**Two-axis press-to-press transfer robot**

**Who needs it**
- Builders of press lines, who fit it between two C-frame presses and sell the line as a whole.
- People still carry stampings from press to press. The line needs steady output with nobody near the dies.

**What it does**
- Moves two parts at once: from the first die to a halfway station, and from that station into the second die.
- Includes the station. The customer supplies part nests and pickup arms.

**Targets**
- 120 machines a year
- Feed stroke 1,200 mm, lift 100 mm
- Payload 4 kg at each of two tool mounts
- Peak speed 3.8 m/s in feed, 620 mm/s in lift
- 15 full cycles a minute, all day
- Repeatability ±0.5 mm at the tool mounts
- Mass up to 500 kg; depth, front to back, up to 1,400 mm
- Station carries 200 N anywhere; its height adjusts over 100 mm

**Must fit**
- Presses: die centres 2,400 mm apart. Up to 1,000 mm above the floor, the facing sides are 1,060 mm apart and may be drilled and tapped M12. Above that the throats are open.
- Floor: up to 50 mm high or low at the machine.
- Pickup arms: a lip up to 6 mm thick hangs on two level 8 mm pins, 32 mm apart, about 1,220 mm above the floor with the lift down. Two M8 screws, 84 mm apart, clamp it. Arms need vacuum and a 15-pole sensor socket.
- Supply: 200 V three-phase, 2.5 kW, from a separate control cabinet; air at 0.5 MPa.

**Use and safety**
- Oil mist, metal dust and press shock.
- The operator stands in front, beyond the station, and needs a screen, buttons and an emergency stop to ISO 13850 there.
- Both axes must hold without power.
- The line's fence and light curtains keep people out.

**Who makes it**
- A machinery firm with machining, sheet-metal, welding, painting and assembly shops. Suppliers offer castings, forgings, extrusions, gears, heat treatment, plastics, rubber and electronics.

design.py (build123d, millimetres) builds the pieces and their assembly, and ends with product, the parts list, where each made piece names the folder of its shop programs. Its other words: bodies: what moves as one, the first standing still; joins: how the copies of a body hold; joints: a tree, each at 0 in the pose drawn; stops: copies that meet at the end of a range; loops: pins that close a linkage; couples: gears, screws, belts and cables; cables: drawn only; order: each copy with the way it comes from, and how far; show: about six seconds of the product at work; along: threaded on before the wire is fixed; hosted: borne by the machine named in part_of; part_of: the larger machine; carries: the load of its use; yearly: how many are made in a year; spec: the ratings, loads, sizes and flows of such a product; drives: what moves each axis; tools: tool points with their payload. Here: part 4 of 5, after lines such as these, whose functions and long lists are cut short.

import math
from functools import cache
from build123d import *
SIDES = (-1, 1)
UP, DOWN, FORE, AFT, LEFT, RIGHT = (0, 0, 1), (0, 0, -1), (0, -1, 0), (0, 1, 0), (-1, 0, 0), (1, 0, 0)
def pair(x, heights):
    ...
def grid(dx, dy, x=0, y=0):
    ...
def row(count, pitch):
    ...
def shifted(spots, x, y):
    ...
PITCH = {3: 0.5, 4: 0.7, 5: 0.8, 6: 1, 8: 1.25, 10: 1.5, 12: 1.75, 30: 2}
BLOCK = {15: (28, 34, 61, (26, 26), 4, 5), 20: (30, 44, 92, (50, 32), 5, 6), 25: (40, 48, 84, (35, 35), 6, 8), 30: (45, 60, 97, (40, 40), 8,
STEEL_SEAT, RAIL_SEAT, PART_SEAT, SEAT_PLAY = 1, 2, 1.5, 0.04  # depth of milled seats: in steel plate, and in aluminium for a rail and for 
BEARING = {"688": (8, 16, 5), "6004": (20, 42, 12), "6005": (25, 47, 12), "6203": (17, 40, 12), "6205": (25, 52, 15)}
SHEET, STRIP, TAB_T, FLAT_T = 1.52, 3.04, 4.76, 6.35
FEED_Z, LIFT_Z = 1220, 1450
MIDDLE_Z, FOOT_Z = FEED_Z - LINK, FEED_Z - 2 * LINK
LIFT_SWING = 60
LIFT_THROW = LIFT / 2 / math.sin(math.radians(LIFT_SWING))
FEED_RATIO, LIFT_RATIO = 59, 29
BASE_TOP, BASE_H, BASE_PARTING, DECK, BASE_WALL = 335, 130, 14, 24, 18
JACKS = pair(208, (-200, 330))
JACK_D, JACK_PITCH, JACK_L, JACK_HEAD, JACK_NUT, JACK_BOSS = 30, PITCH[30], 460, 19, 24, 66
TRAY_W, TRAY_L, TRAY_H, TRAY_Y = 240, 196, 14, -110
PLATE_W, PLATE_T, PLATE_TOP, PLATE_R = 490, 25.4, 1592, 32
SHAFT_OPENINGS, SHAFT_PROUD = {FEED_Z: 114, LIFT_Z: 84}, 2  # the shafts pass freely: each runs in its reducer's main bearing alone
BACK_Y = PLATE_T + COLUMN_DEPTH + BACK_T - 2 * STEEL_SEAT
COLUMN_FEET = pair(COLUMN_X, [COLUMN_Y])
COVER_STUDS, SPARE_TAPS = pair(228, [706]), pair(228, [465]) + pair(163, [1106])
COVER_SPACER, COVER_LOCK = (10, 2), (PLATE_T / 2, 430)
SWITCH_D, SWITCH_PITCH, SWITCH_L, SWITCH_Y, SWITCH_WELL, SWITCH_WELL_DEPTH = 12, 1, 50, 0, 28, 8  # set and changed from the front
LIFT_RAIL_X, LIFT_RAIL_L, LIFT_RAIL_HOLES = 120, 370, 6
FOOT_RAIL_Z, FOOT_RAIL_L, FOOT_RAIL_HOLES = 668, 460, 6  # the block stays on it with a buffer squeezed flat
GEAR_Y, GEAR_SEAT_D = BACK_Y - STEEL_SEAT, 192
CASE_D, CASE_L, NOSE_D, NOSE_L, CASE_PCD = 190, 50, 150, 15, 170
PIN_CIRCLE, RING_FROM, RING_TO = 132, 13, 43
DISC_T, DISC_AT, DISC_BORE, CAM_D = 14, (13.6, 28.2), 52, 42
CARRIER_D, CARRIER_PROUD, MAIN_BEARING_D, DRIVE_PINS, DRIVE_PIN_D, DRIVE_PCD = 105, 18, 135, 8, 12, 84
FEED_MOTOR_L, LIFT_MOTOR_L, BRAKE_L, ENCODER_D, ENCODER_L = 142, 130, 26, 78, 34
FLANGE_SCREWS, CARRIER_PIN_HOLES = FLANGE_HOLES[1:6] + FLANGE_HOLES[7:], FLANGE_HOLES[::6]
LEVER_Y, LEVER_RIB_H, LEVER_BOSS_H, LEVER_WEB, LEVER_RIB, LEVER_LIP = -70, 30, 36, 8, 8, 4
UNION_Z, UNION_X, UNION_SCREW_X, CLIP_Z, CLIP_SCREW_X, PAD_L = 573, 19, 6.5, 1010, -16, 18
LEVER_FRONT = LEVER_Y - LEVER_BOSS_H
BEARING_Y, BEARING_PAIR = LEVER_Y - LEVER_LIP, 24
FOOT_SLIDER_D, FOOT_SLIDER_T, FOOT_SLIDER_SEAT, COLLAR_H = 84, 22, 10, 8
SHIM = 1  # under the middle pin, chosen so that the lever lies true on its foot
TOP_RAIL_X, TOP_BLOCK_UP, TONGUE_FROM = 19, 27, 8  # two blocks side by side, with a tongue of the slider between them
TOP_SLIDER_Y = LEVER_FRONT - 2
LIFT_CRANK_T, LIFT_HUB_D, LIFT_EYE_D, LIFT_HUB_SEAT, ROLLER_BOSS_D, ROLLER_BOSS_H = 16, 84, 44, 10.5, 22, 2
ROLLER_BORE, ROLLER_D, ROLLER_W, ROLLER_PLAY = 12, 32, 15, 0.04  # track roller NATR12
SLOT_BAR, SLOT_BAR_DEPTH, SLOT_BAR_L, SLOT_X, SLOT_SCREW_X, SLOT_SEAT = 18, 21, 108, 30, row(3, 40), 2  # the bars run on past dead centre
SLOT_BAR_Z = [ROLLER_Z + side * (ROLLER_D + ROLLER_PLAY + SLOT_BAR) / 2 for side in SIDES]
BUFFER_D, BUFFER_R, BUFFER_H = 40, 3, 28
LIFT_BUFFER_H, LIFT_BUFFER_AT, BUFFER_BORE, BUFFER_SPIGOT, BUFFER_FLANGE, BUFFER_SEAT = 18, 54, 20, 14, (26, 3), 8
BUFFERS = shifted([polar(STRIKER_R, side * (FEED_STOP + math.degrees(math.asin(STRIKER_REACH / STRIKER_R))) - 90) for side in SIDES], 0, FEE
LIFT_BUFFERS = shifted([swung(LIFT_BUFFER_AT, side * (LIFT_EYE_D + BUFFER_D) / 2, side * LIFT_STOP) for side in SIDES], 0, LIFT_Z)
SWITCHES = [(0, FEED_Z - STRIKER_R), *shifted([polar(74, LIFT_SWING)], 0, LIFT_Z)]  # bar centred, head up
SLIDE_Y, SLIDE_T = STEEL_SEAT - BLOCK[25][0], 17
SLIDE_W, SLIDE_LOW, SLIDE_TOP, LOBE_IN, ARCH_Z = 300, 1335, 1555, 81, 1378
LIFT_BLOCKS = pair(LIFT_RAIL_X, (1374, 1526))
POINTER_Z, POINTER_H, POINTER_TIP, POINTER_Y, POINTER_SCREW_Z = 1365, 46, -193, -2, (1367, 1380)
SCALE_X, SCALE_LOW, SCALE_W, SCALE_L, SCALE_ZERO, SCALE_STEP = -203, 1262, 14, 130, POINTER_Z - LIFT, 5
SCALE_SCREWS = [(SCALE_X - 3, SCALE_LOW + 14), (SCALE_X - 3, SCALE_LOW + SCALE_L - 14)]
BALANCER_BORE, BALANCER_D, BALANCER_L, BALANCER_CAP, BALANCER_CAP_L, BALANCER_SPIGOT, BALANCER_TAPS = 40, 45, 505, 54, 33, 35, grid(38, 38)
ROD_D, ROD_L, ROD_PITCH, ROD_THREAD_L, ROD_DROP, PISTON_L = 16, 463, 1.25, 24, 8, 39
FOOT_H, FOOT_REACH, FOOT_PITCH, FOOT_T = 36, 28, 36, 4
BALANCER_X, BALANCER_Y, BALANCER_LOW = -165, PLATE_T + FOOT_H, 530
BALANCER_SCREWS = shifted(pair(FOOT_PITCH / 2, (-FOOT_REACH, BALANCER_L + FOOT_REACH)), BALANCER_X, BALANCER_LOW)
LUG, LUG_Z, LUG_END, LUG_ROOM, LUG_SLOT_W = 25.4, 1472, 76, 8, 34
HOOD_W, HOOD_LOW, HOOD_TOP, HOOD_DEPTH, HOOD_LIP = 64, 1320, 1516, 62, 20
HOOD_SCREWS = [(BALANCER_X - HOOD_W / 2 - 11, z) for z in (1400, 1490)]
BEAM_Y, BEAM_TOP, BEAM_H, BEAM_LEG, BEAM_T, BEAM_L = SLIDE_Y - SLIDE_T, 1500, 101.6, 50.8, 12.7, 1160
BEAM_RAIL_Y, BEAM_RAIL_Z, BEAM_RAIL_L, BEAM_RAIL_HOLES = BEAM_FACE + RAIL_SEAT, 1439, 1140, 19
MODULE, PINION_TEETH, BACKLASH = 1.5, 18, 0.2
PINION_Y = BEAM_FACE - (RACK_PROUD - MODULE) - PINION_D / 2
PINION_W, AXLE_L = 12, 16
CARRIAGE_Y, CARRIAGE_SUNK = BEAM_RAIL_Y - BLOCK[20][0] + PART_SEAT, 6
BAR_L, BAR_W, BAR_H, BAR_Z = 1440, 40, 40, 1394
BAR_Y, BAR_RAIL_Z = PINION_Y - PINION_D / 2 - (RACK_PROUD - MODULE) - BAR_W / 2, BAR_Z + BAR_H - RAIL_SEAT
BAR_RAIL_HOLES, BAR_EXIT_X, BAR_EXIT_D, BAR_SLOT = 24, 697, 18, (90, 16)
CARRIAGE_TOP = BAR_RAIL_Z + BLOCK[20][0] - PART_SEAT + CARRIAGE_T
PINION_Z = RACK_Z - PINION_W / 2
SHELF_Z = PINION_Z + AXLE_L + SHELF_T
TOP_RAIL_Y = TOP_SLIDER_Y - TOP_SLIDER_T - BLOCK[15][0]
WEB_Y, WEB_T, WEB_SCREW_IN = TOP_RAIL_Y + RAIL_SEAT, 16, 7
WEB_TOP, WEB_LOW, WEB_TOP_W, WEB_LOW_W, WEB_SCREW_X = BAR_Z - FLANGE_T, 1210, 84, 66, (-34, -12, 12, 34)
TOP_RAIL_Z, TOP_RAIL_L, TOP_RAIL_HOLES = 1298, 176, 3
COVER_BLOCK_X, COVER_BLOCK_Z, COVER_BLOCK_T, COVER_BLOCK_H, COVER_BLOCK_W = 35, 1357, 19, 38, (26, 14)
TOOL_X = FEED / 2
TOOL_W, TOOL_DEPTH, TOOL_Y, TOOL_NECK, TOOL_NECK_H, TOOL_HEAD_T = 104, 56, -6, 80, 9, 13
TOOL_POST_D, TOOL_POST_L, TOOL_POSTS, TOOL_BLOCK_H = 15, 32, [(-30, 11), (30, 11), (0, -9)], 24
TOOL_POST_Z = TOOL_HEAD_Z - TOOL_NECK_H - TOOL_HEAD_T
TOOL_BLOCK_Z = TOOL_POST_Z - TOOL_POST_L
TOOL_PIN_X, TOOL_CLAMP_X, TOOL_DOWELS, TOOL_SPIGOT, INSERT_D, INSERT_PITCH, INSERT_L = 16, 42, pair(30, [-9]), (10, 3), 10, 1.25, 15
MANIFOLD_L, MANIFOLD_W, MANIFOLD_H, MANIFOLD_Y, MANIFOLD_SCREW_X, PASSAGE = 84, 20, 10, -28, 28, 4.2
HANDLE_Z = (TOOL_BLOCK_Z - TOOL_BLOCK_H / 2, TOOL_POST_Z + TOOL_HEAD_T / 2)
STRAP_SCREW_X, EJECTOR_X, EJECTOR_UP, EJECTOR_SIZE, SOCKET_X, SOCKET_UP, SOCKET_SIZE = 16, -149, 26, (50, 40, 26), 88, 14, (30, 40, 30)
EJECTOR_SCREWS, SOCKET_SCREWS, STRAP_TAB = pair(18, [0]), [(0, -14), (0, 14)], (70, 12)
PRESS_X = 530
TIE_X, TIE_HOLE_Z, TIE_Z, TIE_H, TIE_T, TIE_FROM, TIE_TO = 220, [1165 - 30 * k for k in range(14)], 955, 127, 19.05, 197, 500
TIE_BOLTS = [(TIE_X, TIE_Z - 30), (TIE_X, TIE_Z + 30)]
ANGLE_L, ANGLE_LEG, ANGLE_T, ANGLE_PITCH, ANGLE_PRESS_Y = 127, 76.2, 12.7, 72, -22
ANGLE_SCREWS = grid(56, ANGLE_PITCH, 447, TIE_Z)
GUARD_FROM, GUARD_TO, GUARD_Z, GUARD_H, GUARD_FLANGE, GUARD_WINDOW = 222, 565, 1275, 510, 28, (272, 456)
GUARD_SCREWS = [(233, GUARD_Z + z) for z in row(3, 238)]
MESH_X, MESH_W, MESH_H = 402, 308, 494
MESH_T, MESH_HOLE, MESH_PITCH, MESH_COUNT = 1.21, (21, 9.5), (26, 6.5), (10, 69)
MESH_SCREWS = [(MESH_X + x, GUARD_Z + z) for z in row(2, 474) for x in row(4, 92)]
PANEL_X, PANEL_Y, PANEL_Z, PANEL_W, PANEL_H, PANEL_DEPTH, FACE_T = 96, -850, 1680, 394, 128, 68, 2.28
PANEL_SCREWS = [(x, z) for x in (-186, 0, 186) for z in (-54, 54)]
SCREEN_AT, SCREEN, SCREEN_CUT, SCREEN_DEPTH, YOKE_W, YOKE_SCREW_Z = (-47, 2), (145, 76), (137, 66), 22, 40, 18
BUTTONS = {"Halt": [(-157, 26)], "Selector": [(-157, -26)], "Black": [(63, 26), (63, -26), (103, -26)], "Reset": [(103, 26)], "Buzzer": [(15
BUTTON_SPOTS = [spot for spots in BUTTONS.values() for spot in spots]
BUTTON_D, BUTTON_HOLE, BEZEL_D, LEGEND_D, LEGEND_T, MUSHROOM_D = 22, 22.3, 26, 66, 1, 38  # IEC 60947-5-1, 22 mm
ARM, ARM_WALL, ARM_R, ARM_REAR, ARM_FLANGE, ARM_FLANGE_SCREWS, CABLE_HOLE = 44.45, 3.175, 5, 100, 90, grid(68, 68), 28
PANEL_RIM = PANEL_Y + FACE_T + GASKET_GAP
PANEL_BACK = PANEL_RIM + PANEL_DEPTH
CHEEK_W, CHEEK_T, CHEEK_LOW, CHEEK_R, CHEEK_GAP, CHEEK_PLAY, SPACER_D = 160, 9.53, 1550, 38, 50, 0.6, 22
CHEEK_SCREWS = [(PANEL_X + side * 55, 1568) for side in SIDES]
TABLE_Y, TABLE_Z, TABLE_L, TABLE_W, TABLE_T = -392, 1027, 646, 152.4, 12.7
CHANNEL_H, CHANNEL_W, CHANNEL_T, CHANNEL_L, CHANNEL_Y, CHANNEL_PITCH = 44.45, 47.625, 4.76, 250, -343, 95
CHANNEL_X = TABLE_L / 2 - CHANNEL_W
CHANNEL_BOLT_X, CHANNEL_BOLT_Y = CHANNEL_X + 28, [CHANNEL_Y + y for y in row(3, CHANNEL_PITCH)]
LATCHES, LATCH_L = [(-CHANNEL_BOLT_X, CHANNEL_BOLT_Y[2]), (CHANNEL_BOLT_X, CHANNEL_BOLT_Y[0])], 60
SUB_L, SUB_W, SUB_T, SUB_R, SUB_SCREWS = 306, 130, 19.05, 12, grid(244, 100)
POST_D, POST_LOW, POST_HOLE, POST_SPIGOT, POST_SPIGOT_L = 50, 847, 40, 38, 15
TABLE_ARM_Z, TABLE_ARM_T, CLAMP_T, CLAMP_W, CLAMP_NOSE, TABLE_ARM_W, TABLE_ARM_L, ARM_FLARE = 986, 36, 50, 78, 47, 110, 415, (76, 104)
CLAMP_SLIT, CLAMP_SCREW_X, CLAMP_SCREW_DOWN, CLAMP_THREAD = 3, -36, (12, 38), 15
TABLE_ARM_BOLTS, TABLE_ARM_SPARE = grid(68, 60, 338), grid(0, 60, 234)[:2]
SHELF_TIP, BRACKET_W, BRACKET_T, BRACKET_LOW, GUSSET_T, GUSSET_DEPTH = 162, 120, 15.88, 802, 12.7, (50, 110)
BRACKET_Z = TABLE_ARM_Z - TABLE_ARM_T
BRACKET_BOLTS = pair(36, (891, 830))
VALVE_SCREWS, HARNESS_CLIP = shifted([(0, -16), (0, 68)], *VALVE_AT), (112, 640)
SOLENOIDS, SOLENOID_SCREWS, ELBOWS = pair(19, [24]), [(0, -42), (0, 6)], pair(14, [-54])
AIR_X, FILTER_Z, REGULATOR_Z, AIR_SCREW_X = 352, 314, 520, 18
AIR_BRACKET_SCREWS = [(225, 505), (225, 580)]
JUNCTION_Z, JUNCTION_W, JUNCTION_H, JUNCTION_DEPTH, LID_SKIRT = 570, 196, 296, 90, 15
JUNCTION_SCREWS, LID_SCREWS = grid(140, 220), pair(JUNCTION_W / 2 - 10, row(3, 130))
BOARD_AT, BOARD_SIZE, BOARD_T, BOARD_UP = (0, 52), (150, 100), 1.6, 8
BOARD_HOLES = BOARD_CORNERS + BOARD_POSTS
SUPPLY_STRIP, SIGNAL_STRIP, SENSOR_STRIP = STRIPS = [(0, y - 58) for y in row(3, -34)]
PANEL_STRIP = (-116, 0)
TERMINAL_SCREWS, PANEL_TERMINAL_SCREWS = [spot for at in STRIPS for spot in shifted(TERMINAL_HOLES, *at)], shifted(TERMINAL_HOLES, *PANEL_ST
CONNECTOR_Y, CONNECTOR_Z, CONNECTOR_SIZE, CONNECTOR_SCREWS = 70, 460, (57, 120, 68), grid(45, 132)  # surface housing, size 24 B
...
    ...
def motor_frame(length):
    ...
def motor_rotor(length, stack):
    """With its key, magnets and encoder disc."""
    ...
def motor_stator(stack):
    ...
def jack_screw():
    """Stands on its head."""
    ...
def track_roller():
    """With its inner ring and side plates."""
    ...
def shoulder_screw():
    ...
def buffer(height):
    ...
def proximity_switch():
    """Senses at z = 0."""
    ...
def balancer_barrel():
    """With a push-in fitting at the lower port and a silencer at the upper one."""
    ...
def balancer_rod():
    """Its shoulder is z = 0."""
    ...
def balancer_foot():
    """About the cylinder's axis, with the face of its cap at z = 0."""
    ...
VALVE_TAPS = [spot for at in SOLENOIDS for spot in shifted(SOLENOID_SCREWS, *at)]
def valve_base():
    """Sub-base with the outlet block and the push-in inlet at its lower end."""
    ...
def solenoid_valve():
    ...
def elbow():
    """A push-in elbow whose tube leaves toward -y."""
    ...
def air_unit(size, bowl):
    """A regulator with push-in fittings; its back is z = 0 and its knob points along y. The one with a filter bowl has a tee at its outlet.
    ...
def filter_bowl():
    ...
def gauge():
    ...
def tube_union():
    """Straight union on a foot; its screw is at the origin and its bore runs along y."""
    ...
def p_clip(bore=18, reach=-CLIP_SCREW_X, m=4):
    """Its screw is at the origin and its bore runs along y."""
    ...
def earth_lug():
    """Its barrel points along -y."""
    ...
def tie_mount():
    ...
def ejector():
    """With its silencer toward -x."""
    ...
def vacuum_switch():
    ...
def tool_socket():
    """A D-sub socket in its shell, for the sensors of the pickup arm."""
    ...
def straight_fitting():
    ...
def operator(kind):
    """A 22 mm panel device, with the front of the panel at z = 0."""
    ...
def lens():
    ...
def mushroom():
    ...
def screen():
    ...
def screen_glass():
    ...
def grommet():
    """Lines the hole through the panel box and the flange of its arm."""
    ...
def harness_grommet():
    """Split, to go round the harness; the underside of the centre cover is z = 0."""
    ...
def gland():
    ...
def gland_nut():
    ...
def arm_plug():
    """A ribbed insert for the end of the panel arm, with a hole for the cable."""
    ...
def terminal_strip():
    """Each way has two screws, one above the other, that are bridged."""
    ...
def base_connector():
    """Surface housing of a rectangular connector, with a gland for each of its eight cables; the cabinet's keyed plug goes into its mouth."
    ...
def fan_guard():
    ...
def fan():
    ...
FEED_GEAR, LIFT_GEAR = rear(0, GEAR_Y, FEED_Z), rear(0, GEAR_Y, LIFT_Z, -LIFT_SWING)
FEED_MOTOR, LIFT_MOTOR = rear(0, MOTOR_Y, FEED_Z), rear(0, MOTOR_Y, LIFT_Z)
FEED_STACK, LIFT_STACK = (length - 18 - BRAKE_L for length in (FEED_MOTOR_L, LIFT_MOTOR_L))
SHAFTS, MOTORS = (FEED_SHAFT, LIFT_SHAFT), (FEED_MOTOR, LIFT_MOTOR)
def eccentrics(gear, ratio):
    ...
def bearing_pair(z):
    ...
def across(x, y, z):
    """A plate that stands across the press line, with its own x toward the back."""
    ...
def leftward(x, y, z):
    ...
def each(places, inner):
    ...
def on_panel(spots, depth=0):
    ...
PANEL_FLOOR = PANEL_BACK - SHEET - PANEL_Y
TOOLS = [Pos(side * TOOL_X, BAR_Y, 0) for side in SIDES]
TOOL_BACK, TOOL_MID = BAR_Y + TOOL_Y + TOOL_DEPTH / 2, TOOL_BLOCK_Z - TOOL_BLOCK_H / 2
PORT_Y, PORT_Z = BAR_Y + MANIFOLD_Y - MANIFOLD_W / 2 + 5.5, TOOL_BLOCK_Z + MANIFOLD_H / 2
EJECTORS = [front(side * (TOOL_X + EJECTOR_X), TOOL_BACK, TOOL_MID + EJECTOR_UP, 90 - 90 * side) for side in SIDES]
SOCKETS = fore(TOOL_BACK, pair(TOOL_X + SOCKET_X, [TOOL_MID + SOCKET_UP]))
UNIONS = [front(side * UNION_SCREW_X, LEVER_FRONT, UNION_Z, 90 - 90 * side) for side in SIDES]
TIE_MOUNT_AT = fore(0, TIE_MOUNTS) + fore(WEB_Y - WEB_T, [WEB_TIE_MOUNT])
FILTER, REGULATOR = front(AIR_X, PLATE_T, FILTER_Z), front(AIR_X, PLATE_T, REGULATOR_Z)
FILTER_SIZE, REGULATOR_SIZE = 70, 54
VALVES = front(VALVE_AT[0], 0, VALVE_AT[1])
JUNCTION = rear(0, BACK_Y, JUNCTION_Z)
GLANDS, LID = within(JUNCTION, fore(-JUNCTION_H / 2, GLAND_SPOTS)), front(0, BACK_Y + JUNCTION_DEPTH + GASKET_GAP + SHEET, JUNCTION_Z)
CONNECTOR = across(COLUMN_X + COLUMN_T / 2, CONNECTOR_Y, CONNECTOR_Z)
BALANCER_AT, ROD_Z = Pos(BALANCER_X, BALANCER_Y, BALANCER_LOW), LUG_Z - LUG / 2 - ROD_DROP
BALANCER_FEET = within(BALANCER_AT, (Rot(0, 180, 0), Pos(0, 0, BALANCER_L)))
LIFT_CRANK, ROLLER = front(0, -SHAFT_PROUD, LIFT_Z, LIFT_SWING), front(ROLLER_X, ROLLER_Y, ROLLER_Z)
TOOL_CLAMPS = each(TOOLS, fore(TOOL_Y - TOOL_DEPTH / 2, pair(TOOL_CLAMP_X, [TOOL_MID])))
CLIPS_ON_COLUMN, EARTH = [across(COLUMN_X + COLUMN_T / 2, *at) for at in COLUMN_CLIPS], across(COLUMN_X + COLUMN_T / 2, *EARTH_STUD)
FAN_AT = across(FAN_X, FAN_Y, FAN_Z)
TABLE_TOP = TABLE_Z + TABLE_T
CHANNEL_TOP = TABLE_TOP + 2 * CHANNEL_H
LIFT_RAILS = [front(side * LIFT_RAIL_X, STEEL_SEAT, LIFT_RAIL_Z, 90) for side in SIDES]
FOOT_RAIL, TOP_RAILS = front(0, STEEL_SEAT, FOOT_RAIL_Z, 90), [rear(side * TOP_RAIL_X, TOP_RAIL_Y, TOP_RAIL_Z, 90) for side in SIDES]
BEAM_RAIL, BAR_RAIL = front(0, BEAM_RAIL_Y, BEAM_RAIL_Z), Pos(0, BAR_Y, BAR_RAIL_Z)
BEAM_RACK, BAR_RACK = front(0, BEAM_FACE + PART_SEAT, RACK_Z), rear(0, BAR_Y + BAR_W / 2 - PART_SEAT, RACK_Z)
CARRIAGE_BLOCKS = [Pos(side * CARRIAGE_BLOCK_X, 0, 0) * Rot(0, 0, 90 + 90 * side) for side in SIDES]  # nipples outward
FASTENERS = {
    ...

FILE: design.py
    "Tool pin": ("ISO2338 8x20", "bar", each(TOOLS, fore(TOOL_Y - TOOL_DEPTH / 2 + 12, pair(TOOL_PIN_X, [TOOL_MID])))),
    "Tool clamp washer": ("ISO7089 M8", "bar", TOOL_CLAMPS),
    "Tool clamp screw": ("ISO4762 M8x20", "bar", each(TOOL_CLAMPS, [Pos(0, 0, 1.6)])),
    "Manifold screw": ("ISO4762 M4x16", "bar", each(TOOLS, above(TOOL_BLOCK_Z + MANIFOLD_H, pair(MANIFOLD_SCREW_X, [MANIFOLD_Y + 5])))),
    "Manifold plug": ("ISO4026 M5x6", "bar", [at for side in SIDES for at in abeam(side * (TOOL_X + MANIFOLD_L / 2), [(PORT_Y, PORT_Z)])]),
    "Strap screw": ("ISO4762 M5x12", "bar", aft(TOOL_BACK + STRIP, both_sides(shifted(pair(STRAP_SCREW_X, [TOOL_MID]), TOOL_X, 0)))),
    "Ejector screw": ("ISO4762 M4x12", "bar", each(EJECTORS, below(-STRIP, EJECTOR_SCREWS)) + each(SOCKETS, below(-STRIP, SOCKET_SCREWS))),
    "Scale screw": ("ISO7380 M3x8", "frame", fore(-SHEET, SCALE_SCREWS)),
    "Mount screw": ("ISO7380 M4x8", "frame", each(TIE_MOUNT_AT[:2], [Pos(0, 0, 2)])),
    "Cover washer": ("ISO7093 M6", "frame", fore(-COVER_SPACER[1], COVER_STUDS)),
    "Cover screw": ("ISO4762 M6x20", "frame", fore(-COVER_SPACER[1] - 1.6, COVER_STUDS)),
    "Cover lock screw": ("ISO7380 M6x12", "frame", [at for side in SIDES for at in abeam(side * LOWER_W / 2, [COVER_LOCK])]),
    "Balancer cap screw": ("ISO4762 M6x16", "frame", each(BALANCER_FEET, above(FOOT_T, BALANCER_TAPS[::2]))),
    "Balancer washer": ("ISO7089 M8", "frame", aft(PLATE_T + FOOT_T, BALANCER_SCREWS)),
    "Balancer screw": ("ISO4762 M8x16", "frame", aft(PLATE_T + FOOT_T + 1.6, BALANCER_SCREWS)),
    "Hood screw": ("ISO7380 M5x10", "frame", aft(PLATE_T + SHEET, HOOD_SCREWS)),
    "Valve screw": ("ISO4762 M5x30", "frame", fore(-18, VALVE_SCREWS)),
    "Solenoid screw": ("ISO4762 M3x35", "frame", within(VALVES, above(46, VALVE_TAPS))),
    "Air bracket screw": ("ISO4762 M8x16", "frame", aft(PLATE_T + FLAT_T, AIR_BRACKET_SCREWS)),
    "Air unit screw": ("ISO4762 M5x12", "frame", each((FILTER, REGULATOR), below(-FLAT_T, pair(AIR_SCREW_X, [0])))),
    "Fan foot screw": ("ISO4762 M6x16", "frame", aft(PLATE_T + FLAT_T, FAN_FOOT_SCREWS)),
    "Fan screw": ("ISO4762 M4x45", "frame", within(FAN_AT, above(FAN_T + FAN_WIRE, FAN_SCREWS))),
    "Connector screw": ("ISO4762 M5x12", "frame", within(CONNECTOR, above(5, CONNECTOR_SCREWS))),
    "Earth screw": ("ISO4762 M6x10", "frame", [EARTH * Pos(0, 0, 1.7)]),
    "Column clip screw": ("ISO7380 M5x10", "frame", each(CLIPS_ON_COLUMN, [Pos(0, 0, 1.5)])),
    "Harness clip screw": ("ISO7380 M4x8", "frame", fore(-1.5, [HARNESS_CLIP])),
    "Junction screw": ("ISO7380 M5x12", "frame", within(JUNCTION, above(SHEET, JUNCTION_SCREWS))),
    "Terminal screw": ("ISO4762 M4x16", "frame", within(JUNCTION, above(SHEET + 6, TERMINAL_SCREWS))),
    "Standoff": (f"STANDOFF M3x{BOARD_UP}", "frame", within(JUNCTION, above(0, shifted(BOARD_HOLES, *BOARD_AT)))),
    "Board screw": ("ISO7380 M3x6", "frame", within(JUNCTION, above(BOARD_UP + BOARD_T, shifted(BOARD_HOLES, *BOARD_AT)))),
    "Lid nut": ("CLINCH M4", "frame", within(JUNCTION, below(JUNCTION_DEPTH - SHEET, LID_SCREWS))),
    "Lid screw": ("ISO7380 M4x10", "frame", within(LID, below(0, LID_SCREWS))),
    "Tie washer": ("ISO7089 M12", "frame", aft(PLATE_T + TIE_T, both_sides(TIE_BOLTS))),
    "Tie screw": ("ISO4762 M12x45", "frame", aft(PLATE_T + TIE_T + 2.5, both_sides(TIE_BOLTS))),
    "Angle screw": ("ISO4762 M12x30", "frame", fore(PLATE_T - ANGLE_T, both_sides(ANGLE_SCREWS))),
    "Guard screw": ("ISO4762 M6x16", "frame", aft(PLATE_T + TAB_T, both_sides(GUARD_SCREWS))),
    "Mesh screw": ("ISO7380 M4x6", "frame", fore(PLATE_T - MESH_T, both_sides(MESH_SCREWS))),
    "Cheek screw": ("ISO4762 M10x90", "frame", aft(PLATE_T + 2 * CHEEK_T + CHEEK_GAP, CHEEK_SCREWS)),
    "Box screw": ("ISO7380 M5x8", "frame", on_panel(ARM_FLANGE_SCREWS, PANEL_FLOOR)),
    "Panel nut": ("CLINCH M4", "frame", aft(PANEL_RIM + SHEET, shifted(PANEL_SCREWS, PANEL_X, PANEL_Z))),
    "Strip nut": ("CLINCH M4", "frame", aft(PANEL_BACK, shifted(PANEL_TERMINAL_SCREWS, PANEL_X, PANEL_Z))),
    "Strip screw": ("ISO4762 M4x10", "frame", on_panel(PANEL_TERMINAL_SCREWS, PANEL_FLOOR - 6)),
    "Panel screw": ("ISO7380 M4x10", "frame", on_panel(PANEL_SCREWS)),
    "Yoke screw": ("ISO7380 M4x8", "frame", aft(PANEL_Y + SCREEN_DEPTH + SHEET, shifted([(0, z) for z in row(2, 2 * YOKE_SCREW_Z)], PANEL_X + SCREEN_AT[0], PANEL_Z + SCREEN_AT[1]))),
    "Table arm washer": ("ISO7089 M10", "frame", above(TABLE_ARM_Z, shifted(TABLE_ARM_BOLTS, 0, TABLE_Y))),
    "Table arm screw": ("ISO4762 M10x50", "frame", above(TABLE_ARM_Z + 2, shifted(TABLE_ARM_BOLTS, 0, TABLE_Y))),
    "Clamp screw": ("ISO4762 M8x45", "frame", aft(TABLE_Y + CLAMP_W / 2 - 9, [(CLAMP_SCREW_X, TABLE_ARM_Z - down) for down in CLAMP_SCREW_DOWN])),
    "Table screw": ("ISO4762 M8x30", "frame", above(TABLE_TOP, shifted(SUB_SCREWS, 0, TABLE_Y))),
    "Channel bolt": ("ISO4017 M6x16", "frame", above(TABLE_TOP + CHANNEL_T, pair(CHANNEL_BOLT_X, CHANNEL_BOLT_Y[:2]))),
    "Stack bolt": ("ISO4017 M6x20", "frame", above(TABLE_TOP + CHANNEL_H + CHANNEL_T, pair(CHANNEL_BOLT_X, CHANNEL_BOLT_Y[::2]))),
    "Stack nut": ("ISO7040 M6", "frame", below(TABLE_TOP + CHANNEL_H - CHANNEL_T, pair(CHANNEL_BOLT_X, CHANNEL_BOLT_Y[::2]))),
    "Latch screw": ("ISO4762 M6x16", "frame", above(CHANNEL_TOP + STRIP, LATCHES)),
    "Latch nut": ("ISO7040 M6", "frame", below(CHANNEL_TOP - CHANNEL_T, LATCHES)),
    "Press bolt": ("ISO4762 M12x35", "frame", [at for side in SIDES for at in abeam(side * (PRESS_X - ANGLE_T), [(ANGLE_PRESS_Y, TIE_Z + z) for z in row(2, ANGLE_PITCH)], -side)]),
    "Bracket bolt": ("ISO4762 M12x35", "frame", abeam(PRESS_X - BRACKET_T, shifted(BRACKET_BOLTS, TABLE_Y, 0), -1)),
}


def fasteners(name):
    size, _, places = FASTENERS[name]
    return copies(standard(size), places)


def copies(piece, places):
    return [place * piece for place in places]

if __name__ == "__main__":
    assembly = Compound(children=[
        Pos(0, 0, BASE_TOP) * make_base(),  # Base-1
        *copies(jack_screw(), above(0, JACKS)),  # Jack screw
        Pos(0, TRAY_Y, BASE_TOP) * make_drip_tray(),  # Drip tray-1
        front(0, 0, FEED_Z) * make_frame_plate(),  # Frame plate-1
        *copies(make_column_side(), [Pos(x, y, BASE_TOP) for x, y in COLUMN_FEET]),  # Column side
        rear(0, BACK_Y, FEED_Z) * make_column_back(),  # Column back-1
        *copies(proximity_switch(), aft(SWITCH_Y, SWITCHES)),  # Proximity switch
        *copies(buffer(BUFFER_H), fore(0, BUFFERS)),  # Buffer
        *copies(make_buffer_post(), fore(0, BUFFERS)),  # Buffer post
        *copies(buffer(LIFT_BUFFER_H), fore(0, LIFT_BUFFERS)),  # Lift buffer
        *copies(make_lift_buffer_post(), fore(0, LIFT_BUFFERS)),  # Lift buffer post
        *copies(rail(25, LIFT_RAIL_L, LIFT_RAIL_HOLES), LIFT_RAILS),  # Lift rail
        FOOT_RAIL * rail(30, FOOT_RAIL_L, FOOT_RAIL_HOLES),  # Foot rail-1
        front(SCALE_X, 0, SCALE_LOW) * make_lift_scale(),  # Lift scale-1
        *copies(tie_mount(), TIE_MOUNT_AT),  # Tie mount

        FEED_GEAR * reducer_case(FEED_RATIO),  # Feed pin ring-1
        FEED_GEAR * ring(CARRIER_D, MAIN_BEARING_D, -7, RING_FROM),  # Feed main bearing-1
        FEED_GEAR * ring(CARRIER_D - 0.06, MAIN_BEARING_D, -NOSE_L, -7),  # Feed lip seal-1
        FEED_GEAR * reducer_carrier(),  # Feed carrier-1
        FEED_GEAR * reducer_input(FEED_RATIO),  # Feed eccentric shaft-1
        *copies(ring(CAM_D, DISC_BORE, 0, DISC_T), eccentrics(FEED_GEAR, FEED_RATIO)),  # Feed eccentric bearing
        *copies(cycloid_disc(FEED_RATIO), eccentrics(FEED_GEAR, FEED_RATIO)),  # Feed disc
        FEED_MOTOR * motor_frame(FEED_MOTOR_L),  # Feed motor frame-1
        FEED_MOTOR * motor_stator(FEED_STACK),  # Feed stator-1
        FEED_MOTOR * motor_rotor(FEED_MOTOR_L, FEED_STACK),  # Feed rotor-1
        FEED_MOTOR * ring(*BEARING["6205"][:2], 2, 17),  # Feed motor front bearing-1
        FEED_MOTOR * ring(*BEARING["6203"][:2], FEED_MOTOR_L - 16, FEED_MOTOR_L - 4),  # Feed motor rear bearing-1
        FEED_MOTOR * ring(24.5, 104, FEED_MOTOR_L - 16 - BRAKE_L, FEED_MOTOR_L - 16),  # Feed brake-1
        FEED_MOTOR * ring(20, ENCODER_D - 5, FEED_MOTOR_L + 14, FEED_MOTOR_L + 18),  # Feed encoder-1

        LIFT_GEAR * reducer_case(LIFT_RATIO),  # Lift pin ring-1
        LIFT_GEAR * ring(CARRIER_D, MAIN_BEARING_D, -7, RING_FROM),  # Lift main bearing-1
        LIFT_GEAR * ring(CARRIER_D - 0.06, MAIN_BEARING_D, -NOSE_L, -7),  # Lift lip seal-1
        LIFT_GEAR * reducer_carrier(),  # Lift carrier-1
        LIFT_GEAR * reducer_input(LIFT_RATIO),  # Lift eccentric shaft-1
        *copies(ring(CAM_D, DISC_BORE, 0, DISC_T), eccentrics(LIFT_GEAR, LIFT_RATIO)),  # Lift eccentric bearing
        *copies(cycloid_disc(LIFT_RATIO), eccentrics(LIFT_GEAR, LIFT_RATIO)),  # Lift disc
        LIFT_MOTOR * motor_frame(LIFT_MOTOR_L),  # Lift motor frame-1
        LIFT_MOTOR * motor_stator(LIFT_STACK),  # Lift stator-1
        LIFT_MOTOR * Rot(0, 0, -LIFT_SWING) * motor_rotor(LIFT_MOTOR_L, LIFT_STACK),  # Lift rotor-1
        LIFT_MOTOR * ring(*BEARING["6205"][:2], 2, 17),  # Lift motor front bearing-1
        LIFT_MOTOR * ring(*BEARING["6203"][:2], LIFT_MOTOR_L - 16, LIFT_MOTOR_L - 4),  # Lift motor rear bearing-1
        LIFT_MOTOR * ring(24.5, 104, LIFT_MOTOR_L - 16 - BRAKE_L, LIFT_MOTOR_L - 16),  # Lift brake-1
        LIFT_MOTOR * ring(20, ENCODER_D - 5, LIFT_MOTOR_L + 14, LIFT_MOTOR_L + 18),  # Lift encoder-1

        *copies(make_motor_adapter(), aft(GEAR_Y + CASE_L, [(0, FEED_Z), (0, LIFT_Z)])),  # Motor adapter
        *copies(make_output_shaft(), SHAFTS),  # Output shaft

        front(0, -SHAFT_PROUD, FEED_Z) * make_feed_crank(),  # Feed crank-1
        front(0, BEARING_Y + COLLAR_H, MIDDLE_Z) * ring(BEARING["6005"][0], 35, 0, SHIM),  # Middle shim-1
        front(0, BEARING_Y + COLLAR_H - SHIM, MIDDLE_Z) * make_middle_pin(),  # Middle pin-1
        front(0, LEVER_Y, MIDDLE_Z) * make_lever(),  # Lever-1
        *copies(inner_ring("6005"), bearing_pair(MIDDLE_Z)),  # Middle bearing inner
        *copies(outer_ring("6005"), bearing_pair(MIDDLE_Z)),  # Middle bearing outer
        *copies(inner_ring("6004"), bearing_pair(FOOT_Z)),  # Foot bearing inner
        *copies(outer_ring("6004"), bearing_pair(FOOT_Z)),  # Foot bearing outer
        *copies(inner_ring("6004"), bearing_pair(FEED_Z)),  # Top bearing inner
        *copies(outer_ring("6004"), bearing_pair(FEED_Z)),  # Top bearing outer
        front(0, LEVER_FRONT, MIDDLE_Z) * make_middle_cap(),  # Middle cap-1
        front(0, LEVER_FRONT, FOOT_Z) * make_foot_cap(),  # Foot cap-1
        *copies(tube_union(), UNIONS),  # Tube union
        *copies(p_clip(), fore(LEVER_FRONT, [(CLIP_SCREW_X, CLIP_Z)]) + fore(0, [HARNESS_CLIP])),  # Tube clip
        front(0, STEEL_SEAT, FOOT_Z, 90) * guide_block(30),  # Foot block-1
        front(0, STEEL_SEAT - BLOCK[30][0], FOOT_Z) * make_foot_slider(),  # Foot slider-1
        rear(0, TOP_SLIDER_Y, FEED_Z) * make_top_pin(),  # Top pin-1
        rear(0, TOP_SLIDER_Y, FEED_Z) * make_top_slider(),  # Top slider-1
        *copies(guide_block(15), [rear(side * TOP_RAIL_X, TOP_RAIL_Y, FEED_Z + TOP_BLOCK_UP, 90) for side in SIDES]),  # Top block

        LIFT_CRANK * make_lift_crank(),  # Lift crank-1
        LIFT_CRANK * abeam(LIFT_THROW + LIFT_EYE_D / 2, [(0, LIFT_CRANK_T / 2)])[0] * grease_nipple(),  # Grease nipple-1
        ROLLER * Pos(0, 0, ROLLER_W) * make_roller_pin(),  # Roller pin-1
        ROLLER * track_roller(),  # Track roller-1
        *copies(guide_block(25), [front(x, STEEL_SEAT, z, 90 if z < LIFT_Z else -90) for x, z in LIFT_BLOCKS]),  # Lift block
        front(0, SLIDE_Y, LIFT_Z) * make_lift_slide(),  # Lift slide-1
        *copies(make_slot_bar(), [front(SLOT_X, SLIDE_Y - SLOT_SEAT + SLOT_BAR_DEPTH, z, turn) for z, turn in zip(SLOT_BAR_Z, (180, 0))]),  # Slot bar
        Pos(BALANCER_X, SLIDE_Y, LUG_Z) * make_balancer_lug(),  # Balancer lug-1
        BALANCER_AT * balancer_barrel(),  # Balancer barrel-1
        *copies(balancer_foot(), BALANCER_FEET),  # Balancer foot
        Pos(BALANCER_X, BALANCER_Y, ROD_Z) * balancer_rod(),  # Balancer rod-1
        front(BALANCER_X, PLATE_T + HOOD_DEPTH, HOOD_LOW) * make_balancer_hood(),  # Balancer hood-1
        Location(Plane((-SLIDE_W / 2, BEAM_Y, POINTER_Z), x_dir=AFT, z_dir=(-1, 0, 0))) * make_pointer(),  # Pointer-1

        Pos(0, BEAM_Y, BEAM_TOP) * make_head_beam(),  # Head beam-1
        BEAM_RAIL * rail(20, BEAM_RAIL_L, BEAM_RAIL_HOLES),  # Beam rail-1
        *copies(make_rack(), (BEAM_RACK, BAR_RACK)),  # Rack
        *copies(make_head_end_plate(), [across(x, BEAM_Y, BEAM_TOP) for x in (-BEAM_L / 2 - STRIP, BEAM_L / 2)]),  # Head end plate
        Pos(0, 0, BEAM_TOP) * COVER_LEAN.inverse() * make_head_cover(),  # Head cover-1
        *copies(guide_block(20), within(BEAM_RAIL, CARRIAGE_BLOCKS)),  # Beam block
        *copies(guide_block(20), within(BAR_RAIL, CARRIAGE_BLOCKS)),  # Bar block
        Pos(0, CARRIAGE_Y, CARRIAGE_TOP) * make_carriage(),  # Carriage-1
        Pos(0, PINION_Y, SHELF_Z) * make_pinion_shelf(),  # Pinion shelf-1
        Pos(0, PINION_Y, PINION_Z) * Rot(0, 0, 180 / PINION_TEETH) * make_pinion(),  # Pinion-1
        *copies(inner_ring("688"), [Pos(0, PINION_Y, PINION_Z + k * BEARING["688"][2]) for k in range(2)]),  # Pinion bearing inner
        *copies(outer_ring("688"), [Pos(0, PINION_Y, PINION_Z + k * BEARING["688"][2]) for k in range(2)]),  # Pinion bearing outer
        Pos(0, PINION_Y, PINION_Z + 2 * BEARING["688"][2]) * make_pinion_spacer(),  # Pinion spacer-1
        Pos(0, PINION_Y, PINION_Z) * Rot(180, 0, 0) * shoulder_screw(),  # Pinion axle-1

        Pos(0, BAR_Y, BAR_Z) * make_feed_bar(),  # Feed bar-1
        BAR_RAIL * rail(20, BAR_L, BAR_RAIL_HOLES),  # Bar rail-1
        *copies(make_bar_end_plate(), [across(x, BAR_Y, BAR_Z) for x in (-BAR_L / 2 - TAB_T, BAR_L / 2)]),  # Bar end plate
        Pos(0, BAR_Y, BAR_Z) * make_bracket_flange(),  # Bracket flange-1
        front(0, WEB_Y, WEB_TOP) * make_bracket_web(),  # Bracket web-1
        *copies(rail(15, TOP_RAIL_L, TOP_RAIL_HOLES), TOP_RAILS),  # Top rail
        *copies(make_cover_block(), fore(WEB_Y - WEB_T, pair(COVER_BLOCK_X, [COVER_BLOCK_Z]))),  # Cover block
        *copies(make_tool_base(), each(TOOLS, [Pos(0, 0, BAR_Z)])),  # Tool base
        *copies(make_tool_head(), each(TOOLS, [Pos(0, 0, TOOL_POST_Z)])),  # Tool head
        *copies(make_tool_post(), each(TOOLS, above(TOOL_BLOCK_Z, TOOL_POSTS))),  # Tool post
        *copies(make_tool_block(), each(TOOLS, [Pos(0, 0, TOOL_BLOCK_Z)])),  # Tool block
        *copies(ring(8, INSERT_D, -INSERT_L, 0), TOOL_CLAMPS),  # Tool insert
        *copies(make_vacuum_manifold(), each(TOOLS, [Pos(0, MANIFOLD_Y, TOOL_BLOCK_Z)])),  # Vacuum manifold
        *copies(straight_fitting(), [at for side in SIDES for at in abeam(side * (TOOL_X - MANIFOLD_L / 2), [(PORT_Y, PORT_Z)], -side)]),  # Vacuum fitting
        *copies(make_tool_handle(), [Pos(side * (TOOL_X - TOOL_W / 2), BAR_Y + TOOL_Y, HANDLE_Z[0]) * Rot(0, 0, 90 + 90 * side) for side in SIDES]),  # Tool handle
        *copies(make_tool_strap(), (rear(-TOOL_X, TOOL_BACK + STRIP / 2, TOOL_MID), front(TOOL_X, TOOL_BACK + STRIP / 2, TOOL_MID))),  # Tool strap
        *copies(ejector(), EJECTORS),  # Ejector
        *copies(vacuum_switch(), each(EJECTORS, [Pos(0, 0, EJECTOR_SIZE[2])])),  # Vacuum switch
        *copies(tool_socket(), SOCKETS),  # Tool socket

        VALVES * valve_base(),  # Valve base-1
        *copies(solenoid_valve(), within(VALVES, above(18, SOLENOIDS))),  # Solenoid valve
        *copies(elbow(), within(VALVES, above(58, ELBOWS))),  # Valve elbow
        FILTER * make_air_bracket(),  # Air bracket-1
        FILTER * air_unit(FILTER_SIZE, True),  # Filter regulator-1
        FILTER * front(0, -FILTER_SIZE / 2 - 24, FILTER_SIZE / 2) * filter_bowl(),  # Filter bowl-1
        FILTER * Pos(0, 0, FILTER_SIZE) * gauge(),  # Filter gauge-1
        REGULATOR * air_unit(REGULATOR_SIZE, False),  # Balancer regulator-1
        REGULATOR * Pos(0, 0, REGULATOR_SIZE) * gauge(),  # Balancer gauge-1

        leftward(FAN_X, FAN_Y, FAN_Z) * make_fan_bracket(),  # Fan bracket-1
        FAN_AT * fan(),  # Fan-1
        FAN_AT * Pos(0, 0, FAN_T) * fan_guard(),  # Fan guard-1
        CONNECTOR * base_connector(),  # Base connector-1
        EARTH * ring(6.4, 11, 0, 0.7),  # Earth washer-1
        EARTH * Pos(0, 0, 0.7) * earth_lug(),  # Earth lug-1
        *copies(p_clip(COLUMN_CLIP_D, COLUMN_CLIP_REACH, 5), CLIPS_ON_COLUMN),  # Column clip
        JUNCTION * make_junction_tray(),  # Junction tray-1
        LID * make_junction_lid(),  # Junction lid-1
        LID * Pos(0, 0, SHEET) * make_junction_gasket(),  # Junction gasket-1
        JUNCTION * Pos(*BOARD_AT, BOARD_UP) * make_junction_board(),  # Junction board-1
        *copies(terminal_strip(), within(JUNCTION, above(SHEET, STRIPS)) + on_panel([PANEL_STRIP], PANEL_FLOOR)),  # Terminal strip
        *copies(gland(), GLANDS),  # Gland
        *copies(gland_nut(), each(GLANDS, below(-SHEET, [(0, 0)]))),  # Gland nut

        *copies(make_tie_bar(), [front(side * TIE_X, PLATE_T, TIE_Z, 90 - 90 * side) for side in SIDES]),  # Tie bar
        *copies(make_tie_angle(), [front(side * PRESS_X, PLATE_T, TIE_Z, 90 + 90 * side) for side in SIDES]),  # Tie angle
        *copies(make_guard_frame(), [rear(side * MESH_X, PLATE_T, GUARD_Z, 90 + 90 * side) for side in SIDES]),  # Guard frame
        *copies(make_guard_mesh(), [front(side * MESH_X, PLATE_T, GUARD_Z, 90 - 90 * side) for side in SIDES]),  # Guard mesh

        *copies(make_arm_cheek(), [front(PANEL_X, PLATE_T + CHEEK_T + k * (CHEEK_T + CHEEK_GAP), PANEL_Z) for k in range(2)]),  # Arm cheek
        *copies(make_cheek_spacer(), aft(PLATE_T + CHEEK_T, CHEEK_SCREWS)),  # Cheek spacer
        front(PANEL_X, ARM_REAR, PANEL_Z, 45) * make_panel_arm(),  # Panel arm-1
        front(PANEL_X, PANEL_BACK + FLAT_T, PANEL_Z) * make_arm_flange(),  # Arm flange-1
        front(PANEL_X, PANEL_BACK, PANEL_Z) * make_panel_box(),  # Panel box-1
        rear(PANEL_X, PANEL_BACK - SHEET, PANEL_Z) * grommet(),  # Grommet-1
        rear(PANEL_X, ARM_REAR, PANEL_Z, 45) * arm_plug(),  # Arm plug-1
        front(PANEL_X, PANEL_Y + FACE_T, PANEL_Z) * make_panel_face(),  # Panel face-1
        rear(PANEL_X, PANEL_Y + FACE_T, PANEL_Z) * make_panel_gasket(),  # Panel gasket-1
        *copies(screen(), on_panel([SCREEN_AT])),  # Touch screen
        *copies(screen_glass(), on_panel([SCREEN_AT])),  # Screen glass
        *copies(make_screen_yoke(), on_panel([SCREEN_AT], SCREEN_DEPTH + SHEET)),  # Screen yoke
        *copies(operator("button"), on_panel(BUTTONS["Halt"] + BUTTONS["Reset"] + BUTTONS["Black"])),  # Push button
        *copies(lens(), on_panel(BUTTONS["Halt"])),  # Yellow lens
        *copies(lens(), on_panel(BUTTONS["Reset"])),  # Red lens
        *copies(lens(), on_panel(BUTTONS["Black"])),  # Black lens
        *copies(operator("selector"), on_panel(BUTTONS["Selector"])),  # Selector
        *copies(operator("buzzer"), on_panel(BUTTONS["Buzzer"])),  # Buzzer
        *copies(ring(BUTTON_HOLE, LEGEND_D, 0, LEGEND_T), on_panel(BUTTONS["Stop"])),  # Stop legend
        *copies(operator("button"), on_panel(BUTTONS["Stop"], -LEGEND_T)),  # Stop switch
        *copies(mushroom(), on_panel(BUTTONS["Stop"], -LEGEND_T)),  # Stop mushroom
        *copies(ring(BUTTON_D, 28, 0, 6), aft(PANEL_Y + FACE_T, shifted(BUTTON_SPOTS, PANEL_X, PANEL_Z))),  # Button nut

        leftward(PRESS_X, TABLE_Y, BRACKET_Z) * make_bracket_foot(),  # Bracket foot-1
        Pos(SHELF_TIP, TABLE_Y, BRACKET_Z) * make_bracket_shelf(),  # Bracket shelf-1
        front(SHELF_TIP, TABLE_Y + GUSSET_T / 2, BRACKET_Z - BRACKET_T) * make_bracket_gusset(),  # Bracket gusset-1
        Pos(0, TABLE_Y, TABLE_ARM_Z) * make_table_arm(),  # Table arm-1
        Pos(0, TABLE_Y, POST_LOW) * make_table_post(),  # Table post-1
        Pos(0, TABLE_Y, TABLE_Z - SUB_T) * make_sub_plate(),  # Sub-plate-1

        Pos(0, TABLE_Y, TABLE_Z) * make_table_plate(),  # Table plate-1
        *copies(make_table_channel(), [Pos(side * CHANNEL_X, CHANNEL_Y, TABLE_TOP + (k + 0.5) * CHANNEL_H) * Rot(0, 0, 90 - 90 * side) for k in range(2) for side in SIDES]),  # Table channel
        *copies(make_nest_latch(), [Pos(x, y, CHANNEL_TOP) * Rot(0, 0, 190) for x, y in LATCHES]),  # Nest latch

        *copies(ring(6.4, COVER_SPACER[0], 0, COVER_SPACER[1]), fore(0, COVER_STUDS)),  # Cover spacer
        rear(0, -LOWER_DEPTH, LOWER_TOP) * make_lower_cover(),  # Lower cover-1
        rear(0, CENTRE_Y, CENTRE_TOP) * make_centre_cover(),  # Centre cover-1
        Pos(0, HARNESS_Y, CENTRE_LOW) * harness_grommet(),  # Harness grommet-1

        *fasteners("Jack nut"),  # Jack nut
        *fasteners("Base dowel"),  # Base dowel
        *fasteners("Base screw"),  # Base screw
        *fasteners("Tray screw"),  # Tray screw
        *fasteners("Column screw"),  # Column screw
        *fasteners("Back screw"),  # Back screw
        *fasteners("Switch nut"),  # Switch nut
        *fasteners("Lift rail screw"),  # Lift rail screw
        *fasteners("Foot rail screw"),  # Foot rail screw
        *fasteners("Case screw"),  # Case screw
        *fasteners("Motor screw"),  # Motor screw
        *fasteners("Feed flange screw"),  # Feed flange screw
        *fasteners("Lift flange screw"),  # Lift flange screw
        *fasteners("Feed flange dowel"),  # Feed flange dowel
        *fasteners("Lift flange dowel"),  # Lift flange dowel
        *fasteners("Feed hub dowel"),  # Feed hub dowel
        *fasteners("Lift hub dowel"),  # Lift hub dowel
        *fasteners("Feed hub screw"),  # Feed hub screw
        *fasteners("Lift hub screw"),  # Lift hub screw
        *fasteners("Roller plug"),  # Roller plug
        *fasteners("Buffer screw"),  # Buffer screw
        *fasteners("Lift buffer screw"),  # Lift buffer screw
        *fasteners("Middle washer"),  # Middle washer
        *fasteners("Middle screw"),  # Middle screw
        *fasteners("Foot washer"),  # Foot washer
        *fasteners("Foot screw"),  # Foot screw
        *fasteners("Top washer"),  # Top washer
        *fasteners("Top screw"),  # Top screw
        *fasteners("Foot slider screw"),  # Foot slider screw
        *fasteners("Top slider screw"),  # Top slider screw
        *fasteners("Cap screw"),  # Cap screw
        *fasteners("Union screw"),  # Union screw
        *fasteners("Clip screw"),  # Clip screw
        *fasteners("Slide screw"),  # Slide screw
        *fasteners("Slot screw"),  # Slot screw
        *fasteners("Lug screw"),  # Lug screw
        *fasteners("Rod nut"),  # Rod nut
        *fasteners("Beam dowel"),  # Beam dowel
        *fasteners("Beam screw"),  # Beam screw
        *fasteners("Pointer screw"),  # Pointer screw
        *fasteners("Beam rail screw"),  # Beam rail screw
        *fasteners("Beam rack screw"),  # Beam rack screw
        *fasteners("Head end screw"),  # Head end screw
        *fasteners("Head cover washer"),  # Head cover washer
        *fasteners("Head cover screw"),  # Head cover screw
        *fasteners("Beam block screw"),  # Beam block screw
        *fasteners("Bar block screw"),  # Bar block screw
        *fasteners("Shelf dowel"),  # Shelf dowel
        *fasteners("Shelf screw"),  # Shelf screw
        *fasteners("Bar rail screw"),  # Bar rail screw
        *fasteners("Bar rack screw"),  # Bar rack screw
        *fasteners("Bar end screw"),  # Bar end screw
        *fasteners("Flange screw"),  # Flange screw
        *fasteners("Web screw"),  # Web screw
        *fasteners("Top rail screw"),  # Top rail screw
        *fasteners("Cover block screw"),  # Cover block screw
        *fasteners("Centre cover screw"),  # Centre cover screw
        *fasteners("Web mount screw"),  # Web mount screw
        *fasteners("Tool dowel"),  # Tool dowel
        *fasteners("Tool base screw"),  # Tool base screw
        *fasteners("Tool post screw"),  # Tool post screw
        *fasteners("Tool pin"),  # Tool pin
        *fasteners("Tool clamp washer"),  # Tool clamp washer
        *fasteners("Tool clamp screw"),  # Tool clamp screw
        *fasteners("Manifold screw"),  # Manifold screw
        *fasteners("Manifold plug"),  # Manifold plug
        *fasteners("Strap screw"),  # Strap screw
        *fasteners("Ejector screw"),  # Ejector screw
        *fasteners("Scale screw"),  # Scale screw
        *fasteners("Mount screw"),  # Mount screw
        *fasteners("Cover washer"),  # Cover washer
        *fasteners("Cover screw"),  # Cover screw
        *fasteners("Cover lock screw"),  # Cover lock screw
        *fasteners("Balancer cap screw"),  # Balancer cap screw
        *fasteners("Balancer washer"),  # Balancer washer
        *fasteners("Balancer screw"),  # Balancer screw
        *fasteners("Hood screw"),  # Hood screw
        *fasteners("Valve screw"),  # Valve screw
        *fasteners("Solenoid screw"),  # Solenoid screw
        *fasteners("Air bracket screw"),  # Air bracket screw
        *fasteners("Air unit screw"),  # Air unit screw
        *fasteners("Fan foot screw"),  # Fan foot screw
        *fasteners("Fan screw"),  # Fan screw
        *fasteners("Connector screw"),  # Connector screw
        *fasteners("Earth screw"),  # Earth screw
        *fasteners("Column clip screw"),  # Column clip screw
        *fasteners("Harness clip screw"),  # Harness clip screw
        *fasteners("Junction screw"),  # Junction screw
        *fasteners("Terminal screw"),  # Terminal screw
        *fasteners("Standoff"),  # Standoff
        *fasteners("Board screw"),  # Board screw
        *fasteners("Lid nut"),  # Lid nut
        *fasteners("Lid screw"),  # Lid screw
        *fasteners("Tie washer"),  # Tie washer
        *fasteners("Tie screw"),  # Tie screw
        *fasteners("Angle screw"),  # Angle screw
        *fasteners("Guard screw"),  # Guard screw
        *fasteners("Mesh screw"),  # Mesh screw
        *fasteners("Cheek screw"),  # Cheek screw
        *fasteners("Box screw"),  # Box screw
        *fasteners("Panel nut"),  # Panel nut
        *fasteners("Strip nut"),  # Strip nut
        *fasteners("Strip screw"),  # Strip screw
        *fasteners("Panel screw"),  # Panel screw
        *fasteners("Yoke screw"),  # Yoke screw
        *fasteners("Table arm washer"),  # Table arm washer
        *fasteners("Table arm screw"),  # Table arm screw
        *fasteners("Clamp screw"),  # Clamp screw
        *fasteners("Table screw"),  # Table screw
        *fasteners("Channel bolt"),  # Channel bolt
        *fasteners("Stack bolt"),  # Stack bolt
        *fasteners("Stack nut"),  # Stack nut
        *fasteners("Latch screw"),  # Latch screw
        *fasteners("Latch nut"),  # Latch nut
        *fasteners("Press bolt"),  # Press bolt
        *fasteners("Bracket bolt"),  # Bracket bolt
    ])


# The product

BLACK, ORANGE, CREAM, GREY = "#1b1c1d paint", "#f09a24 paint", "#d8d4c2 paint", "#6f6d68 paint"
STEEL, ALLOY_STEEL, PLATE, ALUMINIUM, SHEET_STEEL = "steel C45", "alloy steel 42CrMo4", "mild steel S235", "aluminium 6061-T6", "steel DC01"

MADE = {
    "Base": ("cast iron", GREY), "Drip tray": (SHEET_STEEL, BLACK), "Frame plate": (PLATE, BLACK), "Column side": (PLATE, BLACK), "Column back": (PLATE, BLACK),
    "Motor adapter": (PLATE, BLACK), "Output shaft": (STEEL, "blackened steel"), "Feed crank": ("ductile iron", ORANGE), "Lever": ("aluminium A356", ORANGE),
    "Middle pin": (STEEL, "blackened steel"), "Top pin": (STEEL, "blackened steel"), "Middle cap": (ALUMINIUM, ORANGE), "Foot cap": (ALUMINIUM, ORANGE),
    "Foot slider": (STEEL, "blackened steel"), "Top slider": (STEEL, "nickel"), "Lift crank": (STEEL, "blackened steel"), "Lift slide": (ALUMINIUM, "#d9853a paint"),
    "Slot bar": (STEEL, "steel"), "Balancer lug": (STEEL, "blackened steel"), "Balancer hood": (SHEET_STEEL, "#34352f paint"), "Pointer": (SHEET_STEEL, "#d0d2d0 paint"),
    "Lift scale": ("aluminium 5052-H32", "aluminium"), "Head beam": (ALUMINIUM, "#3a3634 paint"), "Rack": (STEEL, "blackened steel"), "Head end plate": (PLATE, "#a8682c paint"),
    "Head cover": ("ABS", "#f7ae35 plastic"), "Carriage": (ALUMINIUM, "aluminium"), "Pinion shelf": (PLATE, "blackened steel"), "Pinion": (STEEL, "blackened steel"),
    "Pinion spacer": (STEEL, "blackened steel"), "Feed bar": ("aluminium 6063-T6", "aluminium"), "Bar end plate": (PLATE, "#c4713a paint"), "Bracket flange": (ALUMINIUM, "aluminium"),
    "Bracket web": (ALUMINIUM, "aluminium"), "Cover block": (ALUMINIUM, "aluminium"), "Tool base": (PLATE, "blackened steel"), "Tool head": (ALUMINIUM, BLACK),
    "Tool post": (ALUMINIUM, "aluminium"), "Tool block": (ALUMINIUM, "#2b2a2a paint"), "Vacuum manifold": (ALUMINIUM, "aluminium"), "Tool handle": (PLATE, "blackened steel"),
    "Tool strap": ("aluminium 5052-H32", "aluminium"), "Air bracket": (PLATE, BLACK), "Fan bracket": (PLATE, BLACK), "Junction tray": (SHEET_STEEL, "#b9b6a6 paint"),
    "Junction lid": (SHEET_STEEL, "#b9b6a6 paint"), "Junction board": ("FR4", "green plastic"), "Tie bar": (PLATE, BLACK), "Tie angle": (PLATE, BLACK),
    "Guard frame": (PLATE, "#4d4642 paint"), "Guard mesh": (SHEET_STEEL, "#6d655f paint"), "Arm cheek": (PLATE, BLACK), "Cheek spacer": (PLATE, "blackened steel"),
    "Panel arm": (PLATE, BLACK), "Arm flange": (PLATE, BLACK), "Panel box": (SHEET_STEEL, CREAM), "Panel face": (SHEET_STEEL, "#242426 paint"), "Screen yoke": (SHEET_STEEL, "zinc steel"),
    "Bracket foot": (PLATE, CREAM), "Bracket shelf": (PLATE, CREAM), "Bracket gusset": (PLATE, CREAM), "Table arm": (PLATE, CREAM), "Table post": (PLATE, "zinc steel"),
    "Sub-plate": (PLATE, CREAM), "Table plate": (ALUMINIUM, "aluminium"), "Table channel": (ALUMINIUM, "aluminium"), "Nest latch": (PLATE, "zinc steel"),
    "Lower cover": (SHEET_STEEL, CREAM), "Centre cover": (SHEET_STEEL, "#c4c3bb paint"), "Roller pin": (ALLOY_STEEL, "steel"),
    "Buffer post": (ALLOY_STEEL, "zinc steel"), "Lift buffer post": (ALLOY_STEEL, "zinc steel"), "Junction gasket": ("foam", "black rubber"), "Panel gasket": ("foam", "black rubber"),
}


def bought(name, finish, grams, material="steel", threads=()):
    return {"bought": name, "finish": finish, "material": material, "grams": grams, **({"threads": list(threads)} if threads else {})}


def thread(d, start, end, male=False, pitch=None):
    return {"male": male, "d": d, "pitch": pitch or PITCH[d], "from": list(start), "to": list(end)}


def tapped(spots, m, z0, z1):
    return [thread(m, (x, y, z0), (x, y, z1)) for x, y in spots]


def block_of(size, grams):
    h, _, _, pattern, m, depth = BLOCK[size]
    return bought(f"linear guide block HGH{size}{'HA' if size == 20 else 'CA'} with grease nipple", "steel", grams, threads=tapped(grid(*pattern), m, h, h - depth))


def drive_parts(axis, ratio, motor):
    reducer = f"cycloidal reducer {ratio}:1, 450 N m, with a main bearing for 1600 N m of tilt"
    return {
        f"{axis} pin ring": bought(reducer, BLACK, 5900), f"{axis} main bearing": bought(reducer, "steel", 700), f"{axis} lip seal": bought(reducer, "black rubber", 45, "rubber NBR"),
        f"{axis} carrier": bought(reducer, "steel", 2100, threads=tapped(FLANGE_SCREWS, 8, -CARRIER_PROUD, 1)), f"{axis} eccentric shaft": bought(reducer, "steel", 350),
        f"{axis} eccentric bearing": bought(reducer, "brass", 60), f"{axis} disc": bought(reducer, "steel", 950),
        f"{axis} motor frame": bought(motor, "#202123 paint", 1700, "aluminium"), f"{axis} stator": bought(motor, "copper", 3300, "copper"), f"{axis} rotor": bought(motor, "steel", 2000),
        f"{axis} motor front bearing": bought(motor, "steel", 130), f"{axis} motor rear bearing": bought(motor, "steel", 65), f"{axis} encoder": bought(motor, "green plastic", 40, "FR4"),
        f"{axis} brake": bought(motor, "blackened steel", 1100),
    }


FEED_SERVO = "AC servo motor 200 V 1.5 kW 9.4 A with 24 V brake and absolute encoder"
LIFT_SERVO = "AC servo motor 200 V 1 kW 5.6 A with 24 V brake and absolute encoder"
BALANCER = "air cylinder ISO 15552 40 x 400"
FILTER_UNIT, REGULATOR_UNIT = "filter regulator 3/8 with gauge", "relieving regulator 1/4 with gauge"
EJECTOR_UNIT, SCREEN_UNIT = "vacuum ejector with filter and vacuum switch 24 V", "touch panel 4.5 inch 24 V 3 W"
BUTTON_UNIT, STOP_UNIT = "push button 22 mm 24 V", "emergency stop 22 mm, two break contacts"
BUTTON_THREAD = [thread(BUTTON_D, (0, 0, 0), (0, 0, -16), True, 1)]

BOUGHT = {
    **drive_parts("Feed", FEED_RATIO, FEED_SERVO), **drive_parts("Lift", LIFT_RATIO, LIFT_SERVO),
    "Jack screw": bought(f"hexagon bolt M{JACK_D}x{JACK_PITCH} x {JACK_L}, threaded to the head", "zinc steel", 2700, threads=[thread(JACK_D, (0, 0, JACK_HEAD), (0, 0, JACK_HEAD + JACK_L), True, JACK_PITCH)]),
    "Jack nut": bought(f"hexagon nut M{JACK_D}x{JACK_PITCH}", "zinc steel", 220, threads=[thread(JACK_D, (0, 0, 0), (0, 0, JACK_NUT), pitch=JACK_PITCH)]),
    "Middle washer": bought("large washer ISO 7093 for M10", "zinc steel", 12), "Foot washer": bought("large washer ISO 7093 for M8", "zinc steel", 6),
    "Top washer": bought("large washer ISO 7093 for M8", "zinc steel", 6), "Cover washer": bought("large washer ISO 7093 for M6", "zinc steel", 3),
    "Head cover washer": bought("large washer ISO 7093 for M5", "zinc steel", 1), "Middle shim": bought(f"shim ring DIN 988 25 x 35 x {SHIM}", "steel", 4),
    **{f"{axis} {where} dowel": bought(f"hardened dowel pin ISO 8734 {size}", "steel", grams) for axis in ("Feed", "Lift") for where, size, grams in (("flange", "8 x 20", 8), ("hub", "6 x 24", 5))},
    "Cover spacer": bought("spacer ring 10 x 6.4 x 2", "zinc steel", 0.7),
    "Tool insert": bought("solid thread insert M8 in M10x1.25, 15 long", "steel", 3, threads=[thread(INSERT_D, (0, 0, 0), (0, 0, -INSERT_L), True, INSERT_PITCH), *tapped([(0, 0)], 8, 0, -INSERT_L)]),
    "Lift rail": bought(f"profile rail HGR25 x {LIFT_RAIL_L}", "steel", 1190), "Foot rail": bought(f"profile rail HGR30 x {FOOT_RAIL_L}", "steel", 2060),
    "Bar rail": bought(f"profile rail HGR20 x {BAR_L}", "steel", 3180), "Beam rail": bought(f"profile rail HGR20 x {BEAM_RAIL_L}", "steel", 2520),
    "Top rail": bought(f"profile rail HGR15 x {TOP_RAIL_L}", "steel", 255),
    "Lift block": block_of(25, 510), "Foot block": block_of(30, 880), "Bar block": block_of(20, 390), "Beam block": block_of(20, 390), "Top block": block_of(15, 180),
    **{f"{where} bearing {side}": {"bought": f"BEARING {size}"} for where, size in (("Middle", 6005), ("Foot", 6004), ("Top", 6004), ("Pinion", 688)) for side in ("inner", "outer")},
    "Track roller": bought("needle track roller NATR12", "steel", 66),
    "Grease nipple": bought("grease nipple DIN 71412 A M6", "zinc steel", 3, threads=[thread(6, (0, 0, 0), (0, 0, -5.5), True)]),
    "Pinion axle": bought("shoulder screw ISO 7379 8x16", "blackened steel", 14, threads=[thread(6, (0, 0, -AXLE_L), (0, 0, -AXLE_L - 11), True)]),
    **{name: bought(f"urethane spring ring {BUFFER_D} x {BUFFER_BORE} x {height}, 95 Shore A", "#4a4232 plastic", grams, "TPU") for name, height, grams in (("Buffer", BUFFER_H, 31), ("Lift buffer", LIFT_BUFFER_H, 20))},
    "Proximity switch": bought("inductive proximity switch M12 24 V, range 4 mm", "nickel", 25, "brass", [thread(SWITCH_D, (0, 0, 0), (0, 0, SWITCH_L - 8), True, SWITCH_PITCH)]),
    "Balancer barrel": bought(BALANCER, "aluminium", 1350, "aluminium", tapped(BALANCER_TAPS, 6, 0, 16) + tapped(BALANCER_TAPS, 6, BALANCER_L, BALANCER_L - 16)),
    "Balancer rod": bought(BALANCER, "chrome", 870, threads=[thread(12, (0, 0, 0), (0, 0, ROD_THREAD_L), True, ROD_PITCH)]),
    "Balancer foot": bought("foot mounting MS1 for a 40 bore", "zinc steel", 100),
    "Valve base": bought("sub-base for two valves", "aluminium", 520, "aluminium", tapped(VALVE_TAPS, 3, 18, 9) + [thread(10, (*at, 58), (*at, 49), pitch=1) for at in ELBOWS]),
    "Solenoid valve": bought("3/2 solenoid valve 24 V 1 W", "black plastic", 110, "aluminium"),
    "Valve elbow": bought("push-in elbow M10x1 for tube 6", "black plastic", 8, "brass", [thread(10, (0, 0, 0), (0, 0, -7), True, 1)]),
    "Filter regulator": bought(FILTER_UNIT, "#b5b2a4 paint", 620, "aluminium", tapped(pair(AIR_SCREW_X, [0]), 5, 0, 10)), "Filter bowl": bought(FILTER_UNIT, "#4d463a plastic", 90, "PC"),
    "Filter gauge": bought(FILTER_UNIT, "white plastic", 50, "ABS"), "Balancer gauge": bought(REGULATOR_UNIT, "white plastic", 50, "ABS"),
    "Balancer regulator": bought(REGULATOR_UNIT, "#b5b2a4 paint", 300, "aluminium", tapped(pair(AIR_SCREW_X, [0]), 5, 0, 10)),
